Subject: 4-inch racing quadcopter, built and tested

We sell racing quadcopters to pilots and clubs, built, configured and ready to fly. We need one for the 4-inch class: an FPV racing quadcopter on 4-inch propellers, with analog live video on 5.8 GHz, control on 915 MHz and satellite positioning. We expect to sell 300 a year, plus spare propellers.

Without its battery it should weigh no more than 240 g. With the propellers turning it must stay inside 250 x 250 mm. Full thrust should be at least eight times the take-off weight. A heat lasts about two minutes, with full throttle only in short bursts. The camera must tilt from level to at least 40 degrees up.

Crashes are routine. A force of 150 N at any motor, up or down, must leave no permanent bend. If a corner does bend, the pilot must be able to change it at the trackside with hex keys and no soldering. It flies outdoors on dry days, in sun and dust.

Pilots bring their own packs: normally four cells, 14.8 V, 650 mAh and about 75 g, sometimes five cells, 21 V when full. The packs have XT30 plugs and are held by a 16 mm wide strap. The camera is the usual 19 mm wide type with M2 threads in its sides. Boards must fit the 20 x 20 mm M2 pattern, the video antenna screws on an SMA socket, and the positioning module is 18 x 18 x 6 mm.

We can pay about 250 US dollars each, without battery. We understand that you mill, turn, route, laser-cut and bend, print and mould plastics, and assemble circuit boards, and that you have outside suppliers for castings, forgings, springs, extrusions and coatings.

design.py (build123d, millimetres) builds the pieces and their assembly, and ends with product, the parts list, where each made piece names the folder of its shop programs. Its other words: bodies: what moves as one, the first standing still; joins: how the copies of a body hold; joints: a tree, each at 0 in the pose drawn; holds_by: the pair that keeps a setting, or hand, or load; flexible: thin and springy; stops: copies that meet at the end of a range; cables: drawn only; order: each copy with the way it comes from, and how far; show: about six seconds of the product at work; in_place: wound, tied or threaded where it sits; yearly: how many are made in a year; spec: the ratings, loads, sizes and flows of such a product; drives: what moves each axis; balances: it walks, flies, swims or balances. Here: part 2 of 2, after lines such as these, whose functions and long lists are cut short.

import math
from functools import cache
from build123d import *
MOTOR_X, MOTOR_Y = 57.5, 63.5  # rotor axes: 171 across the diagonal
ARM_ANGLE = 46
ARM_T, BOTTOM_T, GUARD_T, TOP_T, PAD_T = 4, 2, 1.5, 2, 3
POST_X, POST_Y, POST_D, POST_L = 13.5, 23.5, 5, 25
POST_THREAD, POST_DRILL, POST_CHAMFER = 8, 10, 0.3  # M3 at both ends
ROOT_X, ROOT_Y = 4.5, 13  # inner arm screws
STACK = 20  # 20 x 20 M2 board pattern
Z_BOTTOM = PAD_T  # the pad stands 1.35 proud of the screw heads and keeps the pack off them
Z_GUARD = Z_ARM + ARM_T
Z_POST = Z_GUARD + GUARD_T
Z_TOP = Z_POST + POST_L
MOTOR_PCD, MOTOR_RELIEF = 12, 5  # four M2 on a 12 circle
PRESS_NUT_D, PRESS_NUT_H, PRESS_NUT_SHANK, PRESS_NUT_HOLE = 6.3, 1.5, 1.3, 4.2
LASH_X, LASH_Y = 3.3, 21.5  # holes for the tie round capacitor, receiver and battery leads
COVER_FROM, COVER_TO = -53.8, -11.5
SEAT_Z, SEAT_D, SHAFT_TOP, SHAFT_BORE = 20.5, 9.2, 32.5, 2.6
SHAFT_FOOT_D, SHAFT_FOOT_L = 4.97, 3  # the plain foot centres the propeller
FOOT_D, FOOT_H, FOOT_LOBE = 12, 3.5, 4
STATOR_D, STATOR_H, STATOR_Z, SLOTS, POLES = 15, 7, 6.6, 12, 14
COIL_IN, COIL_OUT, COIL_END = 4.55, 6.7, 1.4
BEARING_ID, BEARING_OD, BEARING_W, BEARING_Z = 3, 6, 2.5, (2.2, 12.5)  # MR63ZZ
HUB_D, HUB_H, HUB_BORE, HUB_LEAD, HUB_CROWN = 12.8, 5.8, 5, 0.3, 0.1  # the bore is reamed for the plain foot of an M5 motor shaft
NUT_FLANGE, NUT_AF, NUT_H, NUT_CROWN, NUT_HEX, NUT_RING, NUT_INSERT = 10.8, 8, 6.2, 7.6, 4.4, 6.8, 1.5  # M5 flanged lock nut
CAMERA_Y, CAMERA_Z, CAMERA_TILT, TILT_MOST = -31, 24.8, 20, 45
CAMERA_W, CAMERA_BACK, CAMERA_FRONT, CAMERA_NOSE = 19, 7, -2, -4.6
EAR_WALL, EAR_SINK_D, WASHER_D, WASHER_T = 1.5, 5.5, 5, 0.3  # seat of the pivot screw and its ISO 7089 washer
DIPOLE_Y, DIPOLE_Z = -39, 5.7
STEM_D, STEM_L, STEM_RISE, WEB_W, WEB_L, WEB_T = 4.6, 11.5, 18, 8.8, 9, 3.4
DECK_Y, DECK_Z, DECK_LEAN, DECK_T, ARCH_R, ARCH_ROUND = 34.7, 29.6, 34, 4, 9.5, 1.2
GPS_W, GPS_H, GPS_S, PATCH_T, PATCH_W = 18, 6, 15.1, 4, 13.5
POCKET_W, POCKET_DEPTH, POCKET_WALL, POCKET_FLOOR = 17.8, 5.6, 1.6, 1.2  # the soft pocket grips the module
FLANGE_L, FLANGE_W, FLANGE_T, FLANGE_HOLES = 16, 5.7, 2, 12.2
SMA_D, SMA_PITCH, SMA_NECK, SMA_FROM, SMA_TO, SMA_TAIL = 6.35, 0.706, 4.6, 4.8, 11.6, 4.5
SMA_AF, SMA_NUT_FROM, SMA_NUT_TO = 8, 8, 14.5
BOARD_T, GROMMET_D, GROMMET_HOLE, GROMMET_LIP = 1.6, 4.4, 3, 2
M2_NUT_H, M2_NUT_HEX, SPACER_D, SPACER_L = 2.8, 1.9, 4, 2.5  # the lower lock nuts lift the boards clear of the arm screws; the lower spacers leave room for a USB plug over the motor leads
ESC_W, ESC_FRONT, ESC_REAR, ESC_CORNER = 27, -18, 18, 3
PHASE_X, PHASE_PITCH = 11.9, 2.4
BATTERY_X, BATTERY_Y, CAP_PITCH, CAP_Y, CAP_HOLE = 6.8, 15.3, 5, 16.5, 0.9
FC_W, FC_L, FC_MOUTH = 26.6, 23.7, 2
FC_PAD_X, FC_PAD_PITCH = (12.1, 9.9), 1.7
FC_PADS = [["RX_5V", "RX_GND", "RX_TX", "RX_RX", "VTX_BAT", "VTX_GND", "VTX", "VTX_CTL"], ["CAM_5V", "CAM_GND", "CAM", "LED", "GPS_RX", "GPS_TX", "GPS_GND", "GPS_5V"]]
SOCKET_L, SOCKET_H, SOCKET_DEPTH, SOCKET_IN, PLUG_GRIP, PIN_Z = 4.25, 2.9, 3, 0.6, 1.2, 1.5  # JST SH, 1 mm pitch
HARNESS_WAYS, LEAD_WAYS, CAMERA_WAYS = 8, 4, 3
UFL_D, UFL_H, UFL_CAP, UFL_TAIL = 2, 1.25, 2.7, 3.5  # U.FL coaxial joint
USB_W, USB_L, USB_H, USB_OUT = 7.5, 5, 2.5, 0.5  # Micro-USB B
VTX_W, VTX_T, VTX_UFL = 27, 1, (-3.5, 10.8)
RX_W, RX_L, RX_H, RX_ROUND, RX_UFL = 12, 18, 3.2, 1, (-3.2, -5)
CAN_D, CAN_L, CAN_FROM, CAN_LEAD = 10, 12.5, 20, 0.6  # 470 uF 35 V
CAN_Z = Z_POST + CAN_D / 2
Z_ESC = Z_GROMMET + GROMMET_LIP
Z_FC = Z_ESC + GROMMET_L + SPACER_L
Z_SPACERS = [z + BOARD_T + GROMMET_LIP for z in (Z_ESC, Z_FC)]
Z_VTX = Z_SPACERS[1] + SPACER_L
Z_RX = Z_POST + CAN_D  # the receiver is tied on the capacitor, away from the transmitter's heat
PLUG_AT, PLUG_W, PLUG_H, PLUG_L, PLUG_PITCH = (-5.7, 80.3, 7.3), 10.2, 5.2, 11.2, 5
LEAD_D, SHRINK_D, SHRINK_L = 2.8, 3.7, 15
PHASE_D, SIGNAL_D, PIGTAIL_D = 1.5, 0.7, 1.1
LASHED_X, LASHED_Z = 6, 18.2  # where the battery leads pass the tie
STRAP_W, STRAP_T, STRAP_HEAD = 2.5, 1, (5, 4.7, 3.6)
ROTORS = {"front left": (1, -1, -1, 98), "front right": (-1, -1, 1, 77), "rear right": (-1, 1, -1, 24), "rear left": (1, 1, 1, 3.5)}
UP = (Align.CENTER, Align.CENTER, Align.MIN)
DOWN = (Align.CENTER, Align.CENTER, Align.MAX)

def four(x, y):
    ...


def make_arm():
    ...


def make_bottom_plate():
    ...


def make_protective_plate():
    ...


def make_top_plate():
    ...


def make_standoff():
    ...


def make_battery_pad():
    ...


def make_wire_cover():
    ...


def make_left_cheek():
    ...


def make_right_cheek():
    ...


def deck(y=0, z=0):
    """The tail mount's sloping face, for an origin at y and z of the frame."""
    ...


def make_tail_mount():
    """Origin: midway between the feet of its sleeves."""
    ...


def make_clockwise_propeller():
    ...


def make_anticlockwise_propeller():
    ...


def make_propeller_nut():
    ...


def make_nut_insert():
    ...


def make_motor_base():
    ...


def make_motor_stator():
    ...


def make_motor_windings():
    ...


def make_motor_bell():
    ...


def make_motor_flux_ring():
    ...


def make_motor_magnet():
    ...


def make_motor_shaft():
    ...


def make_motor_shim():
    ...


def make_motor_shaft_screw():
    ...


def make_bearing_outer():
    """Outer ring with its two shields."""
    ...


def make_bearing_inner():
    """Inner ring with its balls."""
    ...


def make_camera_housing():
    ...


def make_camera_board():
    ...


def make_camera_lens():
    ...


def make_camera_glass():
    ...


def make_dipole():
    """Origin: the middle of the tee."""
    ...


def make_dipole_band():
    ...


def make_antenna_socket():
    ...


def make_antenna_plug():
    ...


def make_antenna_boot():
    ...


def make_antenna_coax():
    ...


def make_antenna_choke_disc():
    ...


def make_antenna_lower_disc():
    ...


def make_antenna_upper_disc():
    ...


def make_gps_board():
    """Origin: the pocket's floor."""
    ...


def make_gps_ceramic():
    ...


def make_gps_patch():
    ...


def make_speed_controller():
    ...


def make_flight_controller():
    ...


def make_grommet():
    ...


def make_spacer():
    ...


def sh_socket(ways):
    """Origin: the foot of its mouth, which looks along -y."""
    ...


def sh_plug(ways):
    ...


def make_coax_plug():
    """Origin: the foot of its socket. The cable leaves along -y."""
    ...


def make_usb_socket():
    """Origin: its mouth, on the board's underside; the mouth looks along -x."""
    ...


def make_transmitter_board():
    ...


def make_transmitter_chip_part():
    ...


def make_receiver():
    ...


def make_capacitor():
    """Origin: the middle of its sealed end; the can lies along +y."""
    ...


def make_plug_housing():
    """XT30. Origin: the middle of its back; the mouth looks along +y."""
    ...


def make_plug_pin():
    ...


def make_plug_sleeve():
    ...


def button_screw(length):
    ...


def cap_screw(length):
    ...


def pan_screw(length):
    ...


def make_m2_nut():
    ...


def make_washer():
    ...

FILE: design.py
def make_cable_tie():
    """Drawn tight round the capacitor, the receiver, the battery leads and the web between two holes of the protective plate."""
    web = LASH_X - 0.95
    with BuildSketch() as bundle:
        with Locations((0, CAN_Z)):
            Circle(CAN_D / 2)
        with Locations((0, Z_RX + RX_H / 2)):
            RectangleRounded(RX_W, RX_H, RX_ROUND)
        with Locations((LASHED_X, LASHED_Z), (-LASHED_X, LASHED_Z)):
            Circle(LEAD_D / 2)
        with Locations((0, Z_POST)):
            Rectangle(2 * web, GUARD_T, align=(Align.CENTER, Align.MIN))
        make_hull()
        with Locations((0, Z_GUARD)):
            Rectangle(2 * web, 2 * GUARD_T, align=(Align.CENTER, Align.MIN))
    with BuildPart() as tie:
        with BuildSketch(Plane.XZ):
            add(offset(bundle.sketch, STRAP_T, mode=Mode.PRIVATE))
            add(bundle.sketch, mode=Mode.SUBTRACT)
        extrude(amount=STRAP_W / 2, both=True)
        with Locations((0, 0, Z_RX + RX_H)):
            Box(*STRAP_HEAD, align=UP)
    return tie.part


def make_press_nut():
    with BuildPart() as nut:
        Cylinder(PRESS_NUT_D / 2, PRESS_NUT_H, align=UP)
        Cylinder(PRESS_NUT_HOLE / 2 + 0.02, PRESS_NUT_SHANK, align=DOWN)
        Hole(1.5)
    return nut.part


# ---- Places

OVER = Rot(180, 0, 0)
MOTORS = [Pos(sx * MOTOR_X, sy * MOTOR_Y, Z_GUARD) * Rot(0, 0, math.degrees(math.atan2(sy * math.sin(math.radians(ARM_ANGLE)), sx * math.cos(math.radians(ARM_ANGLE))))) for sx, sy, _, _ in ROTORS.values()]
ARMS = [at * (Pos(0, 0, -ARM_T) if sx == sy else OVER) for at, (sx, sy, _, _) in zip(MOTORS, ROTORS.values())]  # one arm, turned over for the other diagonal
BELLS = [Pos(sx * MOTOR_X, sy * MOTOR_Y, Z_GUARD) * Rot(0, 0, angle) for sx, sy, _, angle in ROTORS.values()]
HANDS = [hand for _, _, hand, _ in ROTORS.values()]
CAMERA = Pos(0, CAMERA_Y, CAMERA_Z) * Rot(-CAMERA_TILT, 0, 0)
PIVOTS = [CAMERA * Pos(side * (CAMERA_W / 2 + EAR_WALL), 0) * Rot(0, side * 90, 0) for side in (1, -1)]
DECK = deck().location
FLANGE_SEATS = [DECK * Pos(side * FLANGE_HOLES / 2, 0, -DECK_T) * OVER for side in (1, -1)]
GPS = DECK * Pos(0, GPS_S, -POCKET_DEPTH)
DIPOLE = Pos(0, DIPOLE_Y, DIPOLE_Z)
PLUG = Pos(*PLUG_AT)
SOCKETS = [Pos(0, ESC_FRONT + SOCKET_IN, Z_ESC + BOARD_T), Pos(0, SOCKET_IN - FC_L / 2, Z_FC + BOARD_T)]
VTX_SOCKET = Pos(11.5, 2 * FC_PAD_PITCH, Z_VTX + VTX_T) * Rot(0, 0, 90)
GPS_SOCKET = GPS * Pos(4, -SOCKET_L) * Rot(0, 180, 0)
CAMERA_SOCKET = CAMERA * Pos(0, CAMERA_BACK - 2.6, 3.6) * Rot(-90, 0, 0)
RECEIVER = Pos(0, LASH_Y, Z_RX)
COAX_PLUGS = [RECEIVER * Pos(*RX_UFL, RX_H), Pos(*VTX_UFL, Z_VTX + VTX_T) * Rot(0, 0, 180)]
STACK_AT = four(STACK / 2, STACK / 2)
CHIP_PARTS = [(x, 5.6) for x in (-4, -3, -2)] + [(x, y) for x in (1.2, 2.4) for y in (-2, 0, 2, 4, 6)] + [(x, -4.2) for x in (-4, -3, -2, -1)]

if __name__ == "__main__":
    arm, standoff, cover, grommet, spacer = make_arm(), make_standoff(), make_wire_cover(), make_grommet(), make_spacer()
    base, stator, windings, bell, flux_ring, magnet = make_motor_base(), make_motor_stator(), make_motor_windings(), make_motor_bell(), make_motor_flux_ring(), make_motor_magnet()
    shaft, shim, shaft_screw, outer, inner = make_motor_shaft(), make_motor_shim(), make_motor_shaft_screw(), make_bearing_outer(), make_bearing_inner()
    clockwise, anticlockwise, lock_nut, insert = make_clockwise_propeller(), make_anticlockwise_propeller(), make_propeller_nut(), make_nut_insert()
    m3x8, m3x10, m3x14, m2x6, m2x25, m2x5 = button_screw(8), button_screw(10), button_screw(14), cap_screw(6), cap_screw(25), pan_screw(5)
    nut, press_nut, socket, plug, pin, sleeve, chip = make_m2_nut(), make_press_nut(), sh_socket(HARNESS_WAYS), sh_plug(HARNESS_WAYS), make_plug_pin(), make_plug_sleeve(), make_transmitter_chip_part()
    washer, lead_socket, lead_plug, coax_plug = make_washer(), sh_socket(LEAD_WAYS), sh_plug(LEAD_WAYS), make_coax_plug()
    assembly = Compound(children=[
        Pos(0, 0, Z_GUARD) * make_protective_plate(),  # Protective plate-1
        Pos(0, 0, Z_BOTTOM) * make_bottom_plate(),  # Bottom plate-1
        Pos(0, 0, Z_TOP) * make_top_plate(),  # Top plate-1
        Pos(0, 0, Z_BOTTOM - PAD_T) * make_battery_pad(),  # Battery pad-1
        *[at * arm for at in ARMS],  # Arm
        *[at * Pos(COVER_FROM, 0) * cover for at in MOTORS],  # Wire cover
        *[Pos(x, y, Z_POST) * standoff for x, y in four(POST_X, POST_Y)],  # Standoff
        *[Pos(x, y, Z_POST) * press_nut for x, y in four(ROOT_X, ROOT_Y)],  # Press nut
        *[Pos(x, y, Z_BOTTOM) * OVER * m3x10 for x, y in four(ROOT_X, ROOT_Y)],  # Arm screw with thread lock
        *[Pos(x, y, Z_BOTTOM) * OVER * m3x14 for x, y in four(POST_X, POST_Y)],  # Standoff screw with thread lock
        *[Pos(x, y, Z_TOP + TOP_T) * m3x8 for x, y in four(POST_X, POST_Y)],  # Top screw with thread lock
        *[at * hole * Pos(0, 0, -ARM_T) * OVER * m2x6 for at in MOTORS for hole in PolarLocations(MOTOR_PCD / 2, 4, 45)],  # Motor screw with thread lock
        *[at * base for at in MOTORS],  # Motor base
        *[at * stator for at in MOTORS],  # Motor stator
        *[at * windings for at in MOTORS],  # Motor windings
        *[at * Pos(0, 0, z) * outer for at in MOTORS for z in BEARING_Z],  # Motor bearing outer ring
        *[at * Pos(0, 0, z) * inner for at in BELLS for z in BEARING_Z],  # Motor bearing inner ring
        *[at * bell for at in BELLS],  # Motor bell
        *[at * flux_ring for at in BELLS],  # Motor rotor ring
        *[at * Rot(0, 0, k * 360 / POLES) * magnet for at in BELLS for k in range(POLES)],  # Motor magnet
        *[at * shaft for at in BELLS],  # Motor shaft
        *[at * shim for at in BELLS],  # Motor shim
        *[at * shaft_screw for at in BELLS],  # Motor shaft screw
        *[at * Pos(0, 0, SEAT_Z) * clockwise for at, hand in zip(BELLS, HANDS) if hand < 0],  # Clockwise propeller
        *[at * Pos(0, 0, SEAT_Z) * anticlockwise for at, hand in zip(BELLS, HANDS) if hand > 0],  # Anticlockwise propeller
        *[at * Pos(0, 0, SEAT_Z + HUB_H) * lock_nut for at in BELLS],  # Shaft lock nut
        *[at * Pos(0, 0, SEAT_Z + HUB_H) * insert for at in BELLS],  # Lock nut insert
        *[Pos(x, y, Z_GUARD) * OVER * m2x25 for x, y in STACK_AT],  # Stack screw
        *[Pos(x, y, z) * nut for z in (Z_POST, Z_VTX + VTX_T) for x, y in STACK_AT],  # Stack nut
        *[Pos(x, y, z - GROMMET_LIP) * grommet for z in (Z_ESC, Z_FC) for x, y in STACK_AT],  # Grommet
        *[Pos(x, y, z) * spacer for z in Z_SPACERS for x, y in STACK_AT],  # Spacer
        Pos(0, 0, Z_ESC) * make_speed_controller(),  # Speed controller-1
        Pos(0, 0, Z_FC) * make_flight_controller(),  # Flight controller-1
        *[at * socket for at in SOCKETS],  # Harness socket
        *[at * plug for at in SOCKETS],  # Harness plug
        Pos(-FC_W / 2 - USB_OUT, 0, Z_FC) * make_usb_socket(),  # USB socket-1
        Pos(0, CAN_FROM, CAN_Z) * make_capacitor(),  # Capacitor-1
        Pos(0, LASH_Y) * make_cable_tie(),  # Cable tie-1
        Pos(0, 0, Z_VTX) * make_transmitter_board(),  # Video transmitter-1
        *[Pos(x, y, Z_VTX + VTX_T) * chip for x, y in CHIP_PARTS],  # Transmitter chip part
        VTX_SOCKET * lead_socket,  # Transmitter socket-1
        *[at * lead_plug for at in (VTX_SOCKET, GPS_SOCKET)],  # Lead plug
        RECEIVER * make_receiver(),  # Receiver-1
        *[at * coax_plug for at in COAX_PLUGS],  # Coax plug
        Pos(POST_X, -POST_Y, Z_POST) * make_left_cheek(),  # Left cheek-1
        Pos(-POST_X, -POST_Y, Z_POST) * make_right_cheek(),  # Right cheek-1
        CAMERA * make_camera_housing(),  # Camera housing-1
        CAMERA * make_camera_board(),  # Camera sensor board-1
        CAMERA * make_camera_lens(),  # Camera lens barrel-1
        CAMERA * make_camera_glass(),  # Camera lens-1
        CAMERA_SOCKET * sh_socket(CAMERA_WAYS),  # Camera socket-1
        CAMERA_SOCKET * sh_plug(CAMERA_WAYS),  # Camera plug-1
        *[at * washer for at in PIVOTS],  # Camera washer
        *[at * Pos(0, 0, WASHER_T) * m2x5 for at in PIVOTS],  # Camera screw with nylon patch
        DIPOLE * make_dipole(),  # Control antenna-1
        DIPOLE * make_dipole_band(),  # Control antenna band-1
        Pos(0, POST_Y, Z_POST) * make_tail_mount(),  # Tail mount-1
        DECK * make_antenna_socket(),  # SMA socket-1
        *[at * washer for at in FLANGE_SEATS],  # Socket washer
        *[at * Pos(0, 0, WASHER_T) * m2x6 for at in FLANGE_SEATS],  # Socket screw with nylon patch
        DECK * make_antenna_plug(),  # Video antenna plug-1
        DECK * make_antenna_boot(),  # Video antenna sleeve-1
        DECK * make_antenna_coax(),  # Video antenna stem-1
        DECK * make_antenna_choke_disc(),  # Video antenna choke disc-1
        DECK * make_antenna_lower_disc(),  # Video antenna lower disc-1
        DECK * make_antenna_upper_disc(),  # Video antenna upper disc-1
        GPS * make_gps_board(),  # GPS module-1
        GPS * make_gps_ceramic(),  # GPS ceramic-1
        GPS * make_gps_patch(),  # GPS patch-1
        GPS_SOCKET * lead_socket,  # GPS socket-1
        PLUG * make_plug_housing(),  # Battery plug-1
        *[PLUG * Pos(side * PLUG_PITCH / 2, 0) * pin for side in (1, -1)],  # Battery plug pin
        PLUG * Pos(PLUG_PITCH / 2, 0) * sleeve,  # Plus sleeve-1
        PLUG * Pos(-PLUG_PITCH / 2, 0) * sleeve,  # Minus sleeve-1
    ])

# ---- Wiring

def wire(d, colour, *points):
    """A cable through points of the frame; a point is (place, direction) or (body, place, direction)."""
    return {"d": d, "finish": f"{colour} rubber", "through": [[p[0] if len(p) == 3 else "frame", list(p[-2]), list(p[-1])] for p in points]}


def phase_wires(at, sx, sy):
    """Three leads from a motor, under the cover and round the standoff to the pads on top of the speed controller."""
    cables, floor = [], PHASE_D / 2 + 0.05
    land = Z_ESC + BOARD_T + PHASE_D / 2
    for k in range(3):  # k = 0 lies next to the standoff
        lane = sx * sy * (1 - k) * (PHASE_D + 0.05)
        here = lambda x, y, z: (at * Pos(x, y, z)).position
        inward = here(-1, 0, 0) - here(0, 0, 0)
        pad = (2.5 - k) * PHASE_PITCH
        cables.append(wire(PHASE_D, "black",
                           (here(-COIL_OUT - 0.2, lane, FOOT_H + 0.5), inward - Vector(0, 0, 0.9)),
                           (here(COVER_TO - 2, lane, floor), inward),
                           (here(COVER_FROM + 2.3, lane, floor), inward),
                           ((sx * (18.2 + 1.4 * k), sy * (21.6 - 0.2 * k), Z_POST + 0.1), (-sx * 0.15, -sy, 0.3)),
                           ((sx * (16.6 + 1.2 * k), sy * (pad + 4.5), land - 0.8), (-sx * 0.35, -sy, 0.3)),
                           ((sx * PHASE_X, sy * pad, land), (-sx, -sy * 0.25, 0))))
    return cables


def battery_wire(side, colour):
    end = Vector(PLUG_AT) + Vector(side * PLUG_PITCH / 2, 0, 0)
    return wire(LEAD_D, colour, ((side * BATTERY_X, BATTERY_Y, Z_ESC + BOARD_T + LEAD_D / 2), (0, 1, 0)), ((side * LASHED_X, LASH_Y, LASHED_Z), (0, 1, -0.1)),
                ((side * BATTERY_X, 33, 12.6), (0, 1, -0.5)), ((-4 + side * 2, 52, 7.4), (-0.14, 1, -0.02)), (end - Vector(0, SHRINK_L + 1, 0), (0, 1, 0)), (end - Vector(0, 2.5, 0), (0, 1, 0)))


def fc_pad(name):
    row = name in FC_PADS[1]
    return Vector(FC_PAD_X[row], (FC_PADS[row].index(name) - 3.5) * FC_PAD_PITCH, Z_FC + BOARD_T + SIGNAL_D / 2)


def plug_pin(socket, ways, k):
    """Where a wire leaves a plug, and which way."""
    return (socket * Pos(k - (ways - 1) / 2, -PLUG_GRIP, PIN_Z)).position, -Plane(socket).y_dir


def signal_wires():
    cables, lane = [], SIGNAL_D + 0.1
    for k, colour in enumerate(("black", "red", "black", "white", "yellow", "green", "blue", "orange")):  # ground, battery volts, ground, four throttles, current
        (low, out), (high, _) = [plug_pin(at, HARNESS_WAYS, k) for at in SOCKETS]
        cables.append(wire(SIGNAL_D, colour, (low, out), (low + Vector(0, -2.4, 2.4), (0, 0, 1)), (high + Vector(0, -2, 0), -out), (high, -out)))
    for k, (pad, colour) in enumerate((("CAM_5V", "red"), ("CAM_GND", "black"), ("CAM", "yellow"))):  # the bow gives slack for the camera's tilt
        x, back = 1 - k, Plane(CAMERA).y_dir
        cables.append(wire(SIGNAL_D, colour, ("camera", *plug_pin(CAMERA_SOCKET, CAMERA_WAYS, 2 - k)), ("camera", (CAMERA * Pos(x, CAMERA_BACK + 1.4, 7.4)).position, back),
                           ((x + 3.8, -16.4 + k * 0.4, 28.9), (1, 1, -0.1)), ((7.2 - k * lane, -10, 28.5), (0.1, 1, -0.2)), (fc_pad(pad), (1, 0.5, -0.6))))
    for k, (pad, colour) in enumerate((("VTX_BAT", "red"), ("VTX_GND", "black"), ("VTX", "yellow"), ("VTX_CTL", "green"))):  # round the transmitter's edge to the plug on top of it
        start, (end, out) = fc_pad(pad), plug_pin(VTX_SOCKET, LEAD_WAYS, k)
        cables.append(wire(SIGNAL_D, colour, (start, (1, 0, 0.2)), ((start + end) / 2 + out * 3.6, (0, 0, 1)), (end, -out)))
    for k, (pad, colour) in enumerate((("RX_5V", "red"), ("RX_GND", "black"), ("RX_TX", "white"), ("RX_RX", "orange"))):  # under the flight controller and round its edge
        end, under = fc_pad(pad), Z_FC - 3
        cables.append(wire(SIGNAL_D, colour, ((1.5 + k, LASH_Y - RX_L / 2, Z_RX + 1), (0, -1, -0.1)), ((3 + k, end.Y + 7, under), (0.3, -1, 0)), ((end.X, end.Y, under), (1, 0, 0)),
                           ((end.X + 3.6, end.Y, Z_FC - 0.5), (0, 0, 1)), ((end.X + 1, end.Y, end.Z + 0.1), (-1, 0, 0)), (end, (-1, 0, 0))))
    for k, (pad, colour) in enumerate((("GPS_RX", "green"), ("GPS_TX", "white"), ("GPS_GND", "black"), ("GPS_5V", "red"))):  # between the receiver and the tail mount's wing
        x, z = RX_W / 2 + 0.6 + k // 2 * lane, (1 - k % 2) * lane
        cables.append(wire(SIGNAL_D, colour, plug_pin(GPS_SOCKET, LEAD_WAYS, 3 - k), ((x - 0.5, 34, 19.4 + z), (0.3, -1, 0.45)), ((x, 29.5, 21.8 + z), (0, -1, 0.7)),
                           ((x, 21, 27 + z), (0, -1, 0.25)), ((x - 0.2, 9.5, 27.2 + z), (0, -1, 0)), (fc_pad(pad), (0.8, -0.4, -0.6))))
    stem, (receiver, transmitter) = Vector(0, 1, 0).rotate(Axis.X, STEM_RISE), [(at * Pos(0, -UFL_TAIL, PIN_Z)).position for at in COAX_PLUGS]
    cables.append(wire(PIGTAIL_D, "black", (DIPOLE.position + stem * STEM_L, stem), ((-3.8, -22.3, 13.6), (-0.7, 0.7, 1)), ((-6, -19, 21), (0, 0.4, 1)), ((-6.4, -11, 27.8), (0, 1, 0.15)),
                       ((-4.5, 5, 27.8), (0.2, 1, 0)), (receiver, (0, 1, -0.2))))
    cables.append(wire(PIGTAIL_D, "black", ((DECK * Pos(0, 0, -SMA_TAIL)).position, -deck().z_dir), ((-1.2, 28.6, Z_RX + RX_H + 0.6), (-0.5, -1, 0)), ((-4.2, 22, 28), (0, -1, 0.8)), (transmitter, (0, -1, 0))))
    return cables


# ---- Product

def copies(piece, *numbers):
    return [f"{piece}-{n}" for n in numbers]


def each(piece, count=4):
    return copies(piece, *range(1, count + 1))


def propeller_of(n):
    return f"{'Clockwise' if HANDS[n - 1] < 0 else 'Anticlockwise'} propeller-{HANDS[:n].count(HANDS[n - 1])}"


def motor_fixed(n):
    return [f"Motor base-{n}", f"Motor stator-{n}", f"Motor windings-{n}", *copies("Motor bearing outer ring", 2 * n - 1, 2 * n)]


def motor_turning(n):
    return [f"Motor bell-{n}", f"Motor rotor ring-{n}", f"Motor shaft-{n}", f"Motor shim-{n}", f"Motor shaft screw-{n}", *copies("Motor bearing inner ring", 2 * n - 1, 2 * n),
            *copies("Motor magnet", *range(POLES * (n - 1) + 1, POLES * n + 1))]


def thread(male, d, pitch, start, end):
    return {"male": male, "d": d, "pitch": pitch, "from": list(start), "to": list(end)}


def unit(name, material, finish, grams, *threads):
    return {"bought": name, "material": material, "finish": finish, "grams": grams, **({"threads": list(threads)} if threads else {})}


def put(names, way, travel):
    return {"put": [names] if isinstance(names, str) else names, "from": list(way), "travel": travel}


def plug_in(plug, socket, way):
    """A plug that is brought in front of its socket and slid in."""
    return {"put": [plug], "path": [list(Plane(socket).y_dir * -(SOCKET_DEPTH + 0.1)), list(Plane(socket).z_dir * (SOCKET_H + 0.4)), list(Vector(way) * 25)]}


FRAME = {"material": "aluminium 7075-T6", "finish": "black anodised"}
SOFT = {"material": "TPU", "finish": "#b81f27 plastic"}  # 95 Shore A, these are moulded
BLADE = {"material": "PA6-GF30", "finish": "#b5122a plastic"}
MOTOR = "brushless outrunner motor 1507, 2800 KV, 12N14P, 2 to 6 cells, 19 A peak, M5 shaft"
CAMERA_UNIT = "micro FPV camera 19 x 19, 1200 TVL, 2.1 mm lens, 4.5 to 40 V"
ANTENNA = "pagoda video antenna 5.8 GHz RHCP, SMA plug"
DIPOLE_UNIT = "T dipole antenna 915 MHz, U.FL lead"
GPS_UNIT = "GPS module 18 x 18 x 6, 5 V"
VTX_UNIT = "video transmitter module 5.8 GHz 300 mW, 7 to 26 V, holes 20 x 20"
XT30 = "XT30 plug with heat-shrink sleeves, 30 A"
LOCK_NUT = "flanged nylon-insert lock nut M5, aluminium"
CAMERA_PARTS = ["Camera housing-1", "Camera sensor board-1", "Camera lens barrel-1", "Camera lens-1", "Camera socket-1"]
ABOVE, BELOW, DECK_UP = (0, 0, 1), (0, 0, -1), deck().z_dir
ROTOR_SPEED = 32000 * 6  # degrees a second, loaded, on four cells
EVERY = lambda degrees: {f"{name} rotor": hand * degrees for name, (_, _, hand, _) in ROTORS.items()}

product = {
    "name": "4-inch FPV racing quadcopter",
    "yearly": 300,
    "pieces": {
        "Protective plate": {"folder": "protective_plate", **FRAME},
        "Bottom plate": {"folder": "bottom_plate", **FRAME},
        "Top plate": {"folder": "top_plate", **FRAME},
        "Arm": {"folder": "arm", **FRAME},
        "Battery pad": {"folder": "battery_pad", "material": "rubber EPDM", "finish": "black rubber"},
        "Wire cover": {"folder": "wire_cover", "material": "ASA", "finish": "#0e0e10 plastic"},
        "Standoff": {"folder": "standoff", "material": "aluminium 6061-T6", "finish": "black anodised",
                     "threads": [thread(False, 3, 0.5, (0, 0, 0), (0, 0, POST_THREAD)), thread(False, 3, 0.5, (0, 0, POST_L), (0, 0, POST_L - POST_THREAD))]},
        "Left cheek": {"folder": "left_cheek", **SOFT},
        "Right cheek": {"folder": "right_cheek", **SOFT},
        "Tail mount": {"folder": "tail_mount", **SOFT},
        "Clockwise propeller": {"folder": "clockwise_propeller", **BLADE},
        "Anticlockwise propeller": {"folder": "anticlockwise_propeller", **BLADE},
        "Speed controller": {"folder": "speed_controller", "material": "FR4", "finish": "black plastic"},
        "Flight controller": {"folder": "flight_controller", "material": "FR4", "finish": "black plastic"},
        "Motor base": unit(MOTOR, "aluminium 7075", "black anodised", 1.5, *[thread(False, 2, 0.4, at.position, at.position + Vector(0, 0, FOOT_H)) for at in PolarLocations(MOTOR_PCD / 2, 4, 45)]),
        "Motor stator": unit(MOTOR, "electrical steel", "#3d5a4a paint", 3.3),
        "Motor windings": unit(MOTOR, "copper", "copper", 2.7),
        "Motor bearing outer ring": unit(MOTOR, "bearing steel", "steel", 0.15),
        "Motor bearing inner ring": unit(MOTOR, "bearing steel", "steel", 0.1),
        "Motor bell": unit(MOTOR, "aluminium 7075", "#1d1d20 paint", 2.0),
        "Motor rotor ring": unit(MOTOR, "steel", "steel", 2.2),
        "Motor magnet": unit(MOTOR, "neodymium", "nickel", 0.16),
        "Motor shaft": unit(MOTOR, "steel", "steel", 1.5, thread(True, 5, 0.8, (0, 0, SHAFT_TOP), (0, 0, SEAT_Z + SHAFT_FOOT_L))),
        "Motor shim": unit(MOTOR, "brass", "brass", 0.02),
        "Motor shaft screw": unit(MOTOR, "steel", "blackened steel", 0.15),
        "Shaft lock nut": unit(LOCK_NUT, "aluminium 7075", "#17171a paint", 0.6, thread(False, 5, 0.8, (0, 0, 0), (0, 0, NUT_HEX))),
        "Lock nut insert": unit(LOCK_NUT, "PA6", "#8c9096 plastic", 0.03),
        "Press nut": unit("hardened knurled press nut M3 for 1.5 mm sheet", "steel", "zinc steel", 0.3, thread(False, 3, 0.5, (0, 0, -PRESS_NUT_SHANK), (0, 0, PRESS_NUT_H))),
        "Arm screw with thread lock": {"bought": "ISO7380 M3x10", "finish": "blackened steel"},
        "Standoff screw with thread lock": {"bought": "ISO7380 M3x14", "finish": "blackened steel"},
        "Top screw with thread lock": {"bought": "ISO7380 M3x8", "finish": "blackened steel"},
        "Motor screw with thread lock": {"bought": "ISO4762 M2x6", "finish": "blackened steel"},
        "Stack screw": unit("socket head stack screw M2 x 25, threaded to the head", "steel", "blackened steel", 0.6, thread(True, 2, 0.4, (0, 0, -25), (0, 0, 0))),
        # Screws that touch plastic are locked by a dry patch: liquid thread lock would craze it.
        "Camera screw with nylon patch": {"bought": "ISO7045 M2x5", "finish": "blackened steel"},
        "Socket screw with nylon patch": {"bought": "ISO4762 M2x6", "finish": "blackened steel"},
        "Socket washer": {"bought": "ISO7089 M2", "finish": "blackened steel"},
        "Camera washer": {"bought": "ISO7089 M2", "finish": "blackened steel"},
        "Stack nut": unit("nylon-insert lock nut M2, 4 across flats, 2.8 high", "steel", "zinc steel", 0.17, thread(False, 2, 0.4, (0, 0, 0), (0, 0, M2_NUT_H))),
        "Cable tie": {"bought": "cable tie 2.5 x 100, nylon, 80 N", "material": "pa66", "finish": "black plastic", "grams": 0.3, "flexible": True},
        "Grommet": unit("silicone damping grommet M2, for a 3 mm hole", "silicone", "#c8282d rubber", 0.07),
        "Spacer": unit("nylon spacer 4 x 2.2 x 2.5", "PA6", "black plastic", 0.03),
        "Harness socket": unit("JST SH socket SM08B-SRSS-TB, 8 ways", "PA6", "#e8e2d0 plastic", 0.15),
        "Harness plug": unit("JST SH plug SHR-08V-S, 8 ways", "PA6", "white plastic", 0.06),
        "Lead plug": unit("JST SH plug SHR-04V-S, 4 ways", "PA6", "white plastic", 0.04),
        "Camera plug": unit("JST SH plug SHR-03V-S, 3 ways", "PA6", "white plastic", 0.03),
        "Coax plug": unit("U.FL plug, as crimped on the antenna's or socket's lead", "brass", "gold", 0.04),
        "USB socket": unit("Micro-USB B socket, surface mount", "stainless steel", "nickel", 0.25),
        "Capacitor": unit("low-ESR capacitor 470 uF 35 V, 10 x 12.5", "aluminium", "#1a1a1c plastic", 1.6),
        "Video transmitter": unit(VTX_UNIT, "FR4", "#141618 plastic", 2.9),
        "Transmitter socket": unit(VTX_UNIT, "PA6", "#e8e2d0 plastic", 0.08),
        "Transmitter chip part": {"bought": VTX_UNIT, "material": "ceramic", "finish": "#b9a27c plastic"},
        "Receiver": unit("radio receiver module 915 MHz, 18 x 12 x 3.2, 5 V", "FR4", "#2b2f3a plastic", 1.0),
        "Control antenna": unit(DIPOLE_UNIT, "TPE", "#1c1c1e plastic", 2.1),  # two wires in a soft overmould
        "Control antenna band": unit(DIPOLE_UNIT, "PVC", "#3f7fbf plastic", 0.1),
        "Camera housing": unit(CAMERA_UNIT, "ABS", "#141416 plastic", 2.2, thread(False, 8, 0.5, (0, CAMERA_NOSE, 0), (0, 1, 0)),
                               *[thread(False, 2, 0.4, (side * CAMERA_W / 2, 0, 0), (side * (CAMERA_W / 2 - 4), 0, 0)) for side in (1, -1)]),
        "Camera sensor board": unit(CAMERA_UNIT, "FR4", "#1f4d33 plastic", 1.5),
        "Camera socket": unit(CAMERA_UNIT, "PA6", "#e8e2d0 plastic", 0.06),
        "Camera lens barrel": unit(CAMERA_UNIT, "aluminium", "#1b1b1d paint", 1.5, thread(True, 8, 0.5, (0, -1, 0), (0, CAMERA_NOSE, 0))),
        "Camera lens": unit(CAMERA_UNIT, "glass", "#2c3138 paint", 0.3),

        "SMA socket": unit("SMA socket with two-hole flange and U.FL pigtail", "brass", "gold", 2.6, thread(True, SMA_D, SMA_PITCH, (0, 0, SMA_TO), (0, 0, SMA_FROM)),
                           *[thread(False, 2, 0.4, (side * FLANGE_HOLES / 2, 0, 0), (side * FLANGE_HOLES / 2, 0, FLANGE_T)) for side in (1, -1)]),
        "Video antenna plug": unit(ANTENNA, "brass", "gold", 2.3, thread(False, SMA_D, SMA_PITCH, (0, 0, SMA_NUT_FROM), (0, 0, SMA_TO + 0.4))),
        "Video antenna sleeve": unit(ANTENNA, "PVC", "#202124 plastic", 0.5),
        "Video antenna stem": unit(ANTENNA, "copper", "silver", 2.9),
        "Video antenna choke disc": unit(ANTENNA, "FR4", "#1a1b1e plastic", 0.2),
        "Video antenna lower disc": unit(ANTENNA, "FR4", "#1a1b1e plastic", 0.8),
        "Video antenna upper disc": unit(ANTENNA, "FR4", "#1a1b1e plastic", 0.8),
        "GPS module": unit(GPS_UNIT, "FR4", "#1f2a44 plastic", 1.2),
        "GPS socket": unit(GPS_UNIT, "PA6", "#e8e2d0 plastic", 0.08),
        "GPS ceramic": unit(GPS_UNIT, "ceramic", "#94655e plastic", 3.6),
        "GPS patch": unit(GPS_UNIT, "silver", "#d9d9dc paint", 0.1),
        "Battery plug": unit(XT30, "PA6", "#e3a321 plastic", 0.4),
        "Battery plug pin": unit(XT30, "brass", "gold", 0.3),
        "Plus sleeve": unit(XT30, "PVC", "#c22a35 plastic", 0.08),
        "Minus sleeve": unit(XT30, "PVC", "black plastic", 0.08),
    },
    "bodies": {
        "frame": ["Protective plate-1"],
        **{f"{name} rotor": [*motor_turning(n), propeller_of(n), f"Shaft lock nut-{n}", f"Lock nut insert-{n}"] for n, name in enumerate(ROTORS, 1)},
        "camera": [*CAMERA_PARTS, "Camera plug-1", *each("Camera washer", 2), *each("Camera screw with nylon patch", 2)],
    },
    "joins": [
        *[[nut, "Protective plate-1", "press"] for nut in each("Press nut")],
        *[[cover, arm, "glue"] for cover, arm in zip(each("Wire cover"), each("Arm"))],  # adhesive tape that peels off
        ["Battery pad-1", "Bottom plate-1", "glue"],  # self-adhesive
        ["Left cheek-1", "Standoff-1", "press"], ["Right cheek-1", "Standoff-2", "press"], ["Tail mount-1", "Standoff-3", "press"], ["Tail mount-1", "Standoff-4", "press"],
        ["GPS module-1", "Tail mount-1", "press"],
        ["Control antenna-1", "Left cheek-1", "snap"], ["Control antenna-1", "Right cheek-1", "snap"],
        *[["Cable tie-1", piece, "tie"] for piece in ("Capacitor-1", "Receiver-1", "Protective plate-1")],
        ["Capacitor-1", "Speed controller-1", "solder"],
        ["Harness socket-1", "Speed controller-1", "solder"], ["Harness socket-2", "Flight controller-1", "solder"], ["USB socket-1", "Flight controller-1", "solder"], ["Camera socket-1", "Camera sensor board-1", "solder"],
        ["Harness plug-1", "Harness socket-1", "press"], ["Harness plug-2", "Harness socket-2", "press"], ["Camera plug-1", "Camera socket-1", "press"],
        ["Lead plug-1", "Transmitter socket-1", "press"], ["Lead plug-2", "GPS socket-1", "press"], ["Coax plug-1", "Receiver-1", "press"], ["Coax plug-2", "Video transmitter-1", "press"],
    ],
    "joints": [
        *[{"name": f"{name} rotor", "type": "hinge", "on": "frame", "moves": f"{name} rotor", "at": list(at.position), "axis": [0, 0, 1]} for name, at in zip(ROTORS, MOTORS)],
        {"name": "camera tilt", "type": "hinge", "on": "frame", "moves": "camera", "at": list(CAMERA.position), "axis": [-1, 0, 0], "range": [-CAMERA_TILT, TILT_MOST - CAMERA_TILT],
         "holds_by": ["Camera screw with nylon patch-1", "Left cheek-1"]},  # drawn to about 40 N a side on the soft ears, the screws hold 0.09 N m
    ],
    "stops": [{"joint": "camera tilt", "at": angle - CAMERA_TILT, "between": ["Camera housing-1", "Left cheek-1"]} for angle in (0, TILT_MOST)],
    # 3.4 mN m an ampere: 10 A lasting, 19 A peak
    "drives": [{"joint": f"{name} rotor", "by": [f"Motor stator-{n}", f"Motor rotor ring-{n}"], "rated": 0.034, "peak": 0.065, "speed": ROTOR_SPEED} for n, name in enumerate(ROTORS, 1)],
    "balances": True,
    # Rails and what hangs on them:
    #   battery, 7.4 to 21 V (14.8 V usual); pack and strap are the pilot's, and there is no fuse:
    #   through the XT30 plug and two 16 AWG leads to the speed controller, its 470 uF capacitor and its 0.5 milliohm shunt
    #     The bridges step the voltage down: at their lasting torque the motors take 10 A at 10 V each, which is 27 A from a 14.8 V pack, within the plug's 30 A.
    #     Full throttle is 76 A, a burst for pack and plug alike. The flight controller reads the pack's volts and amperes, shows them to the pilot,
    #     scales its output so that no motor sees more than 14.8 V (a fresh or five-cell pack gives no more than 19 A a motor), eases the throttle after two seconds over 30 A,
    #     and over any two minutes holds the plug's heating to that of a steady 30 A.
    #     four motors, 19 A peak each: a six-MOSFET bridge each on the speed controller, three 22 AWG leads under each wire cover; position from back EMF, no encoders; they brake electrically
    #     flight controller, 0.5 A: the eight-way harness, which also carries the four DShot throttle lines and the current signal
    #     video transmitter, 0.18 A: a four-way plug from the flight controller (battery, ground, video, control); coax pigtail to the SMA socket
    #   10 V, 0.05 A, and 3.3 V, 0.06 A: regulators on the speed controller, for its gate drivers and controllers
    #   5 V, 0.4 A drawn: 3 A step-down converter on the flight controller
    #     camera, 0.1 A: a three-way plug; receiver, 0.1 A: four wires, and coax to the control antenna; GPS module, 0.05 A: a four-way plug
    #   3.3 V, 0.15 A: regulator on the flight controller, for processor, gyro, log memory and display chip; a diode each feeds it from 5 V and from USB, which reaches no other rail
    #   The speed controller and the transmitter are cooled by the rotors' wash: in still air they may only idle.
    #   There is no stop button: the pilot disarms by radio, the motors stop when the link is lost, and the plug isolates.
    "cables": [
        *[cable for at, (sx, sy, _, _) in zip(MOTORS, ROTORS.values()) for cable in phase_wires(at, sx, sy)],
        battery_wire(1, "#c22a35"), battery_wire(-1, "black"),
        *signal_wires(),
    ],
    "order": [
        {"put": ["Protective plate-1"]},
        put(each("Press nut"), ABOVE, 10),
        put(each("Stack screw"), BELOW, 30),
        put(each("Stack nut"), ABOVE, 30),
        *[put(arm, BELOW, 10) for arm in each("Arm")],
        put("Bottom plate-1", BELOW, 10),
        put(each("Arm screw with thread lock"), BELOW, 15),
        put(each("Standoff"), ABOVE, 10),
        put(each("Standoff screw with thread lock"), BELOW, 20),
        *[put(motor_fixed(n) + motor_turning(n), ABOVE, 15) for n in range(1, 5)],
        put(each("Motor screw with thread lock", 16), BELOW, 12),
        {"group": "power stage", "steps": [{"put": ["Speed controller-1"]}, put("Harness socket-1", ABOVE, 8), put("Capacitor-1", ABOVE, 12), put(each("Grommet"), ABOVE, 8)]},
        put("@power stage", ABOVE, 30),  # then all motor and battery leads are soldered to it from above
        put(["Battery plug-1", *each("Battery plug pin", 2), "Plus sleeve-1", "Minus sleeve-1"], (0, 1, 0), 20),
        put("Receiver-1", ABOVE, 15),  # its leads are laid out to the left
        {"put": ["Cable tie-1"], "in_place": "tied"},
        put(each("Wire cover"), ABOVE, 35),
        put(each("Spacer"), ABOVE, 20),
        {"group": "controller", "steps": [{"put": ["Flight controller-1"]}, put("Harness socket-2", ABOVE, 8), put("USB socket-1", BELOW, 8),
                                          put(copies("Grommet", 5, 6), (0, -1, 0), 8), put(copies("Grommet", 7, 8), (0, 1, 0), 8)]},
        put("@controller", ABOVE, 25),  # its pads lie open for the receiver's leads and the three plug leads
        put(each("Harness plug", 2), (0, -1, 0), 20),
        {"group": "nose", "steps": [{"put": CAMERA_PARTS},
                                    *[put(piece, (side, 0, 0), 12) for n, side, cheek in ((1, 1, "Left cheek-1"), (2, -1, "Right cheek-1")) for piece in (cheek, f"Camera washer-{n}", f"Camera screw with nylon patch-{n}")]]},
        put("@nose", ABOVE, 40),
        plug_in("Camera plug-1", CAMERA_SOCKET, Plane(CAMERA).z_dir),
        {"put": ["Control antenna-1", "Control antenna band-1"], "path": [[0, -7, 0], [0, 0, -15]]},  # up under the front arms, then back into the clips
        put("Coax plug-1", ABOVE, 15),
        put(copies("Spacer", 5, 6, 7, 8), ABOVE, 15),
        put(["Video transmitter-1", "Transmitter socket-1", *each("Transmitter chip part", len(CHIP_PARTS))], ABOVE, 15),
        put(copies("Stack nut", 5, 6, 7, 8), ABOVE, 10),
        put("Lead plug-1", (1, 0, 0), 10),
        {"group": "tail", "steps": [{"put": ["Tail mount-1"]}, put("SMA socket-1", DECK_UP, 12), put(each("Socket washer", 2), -DECK_UP, 25), put(each("Socket screw with nylon patch", 2), -DECK_UP, 25),
                                    put(["GPS module-1", "GPS ceramic-1", "GPS patch-1", "GPS socket-1"], DECK_UP, 12)]},
        put("@tail", ABOVE, 35),
        plug_in("Lead plug-2", GPS_SOCKET, BELOW),
        put("Coax plug-2", ABOVE, 10),
        put("Top plate-1", ABOVE, 15),
        put(each("Top screw with thread lock"), ABOVE, 15),
        put([f"Video antenna {part}-1" for part in ("plug", "sleeve", "stem", "choke disc", "lower disc", "upper disc")], DECK_UP, 12),
        put("Battery pad-1", BELOW, 8),
        put([propeller_of(n) for n in range(1, 5)], ABOVE, 18),
        *[put([f"Shaft lock nut-{n}", f"Lock nut insert-{n}"], ABOVE, 12) for n in range(1, 5)],
    ],
    "show": [
        {"move": {"camera tilt": -CAMERA_TILT}, "seconds": 0.6},
        {"move": {"camera tilt": TILT_MOST - CAMERA_TILT}, "seconds": 0.9},
        {"move": {"camera tilt": 10, **EVERY(360)}, "seconds": 1.5},
        {"move": EVERY(2520), "seconds": 3, "steady": True},
    ],
    "spec": {
        "grams": 212,
        "volts": 14.8,
        "loads": [{"on": motor, "newtons": 7.5, "way": [0, 0, 1]} for motor in each("Motor base")],  # full thrust
        "use": "outdoor",
        "mates": [["Speed controller-1", "holes 20"], ["Flight controller-1", "holes 20"]],
    },
}
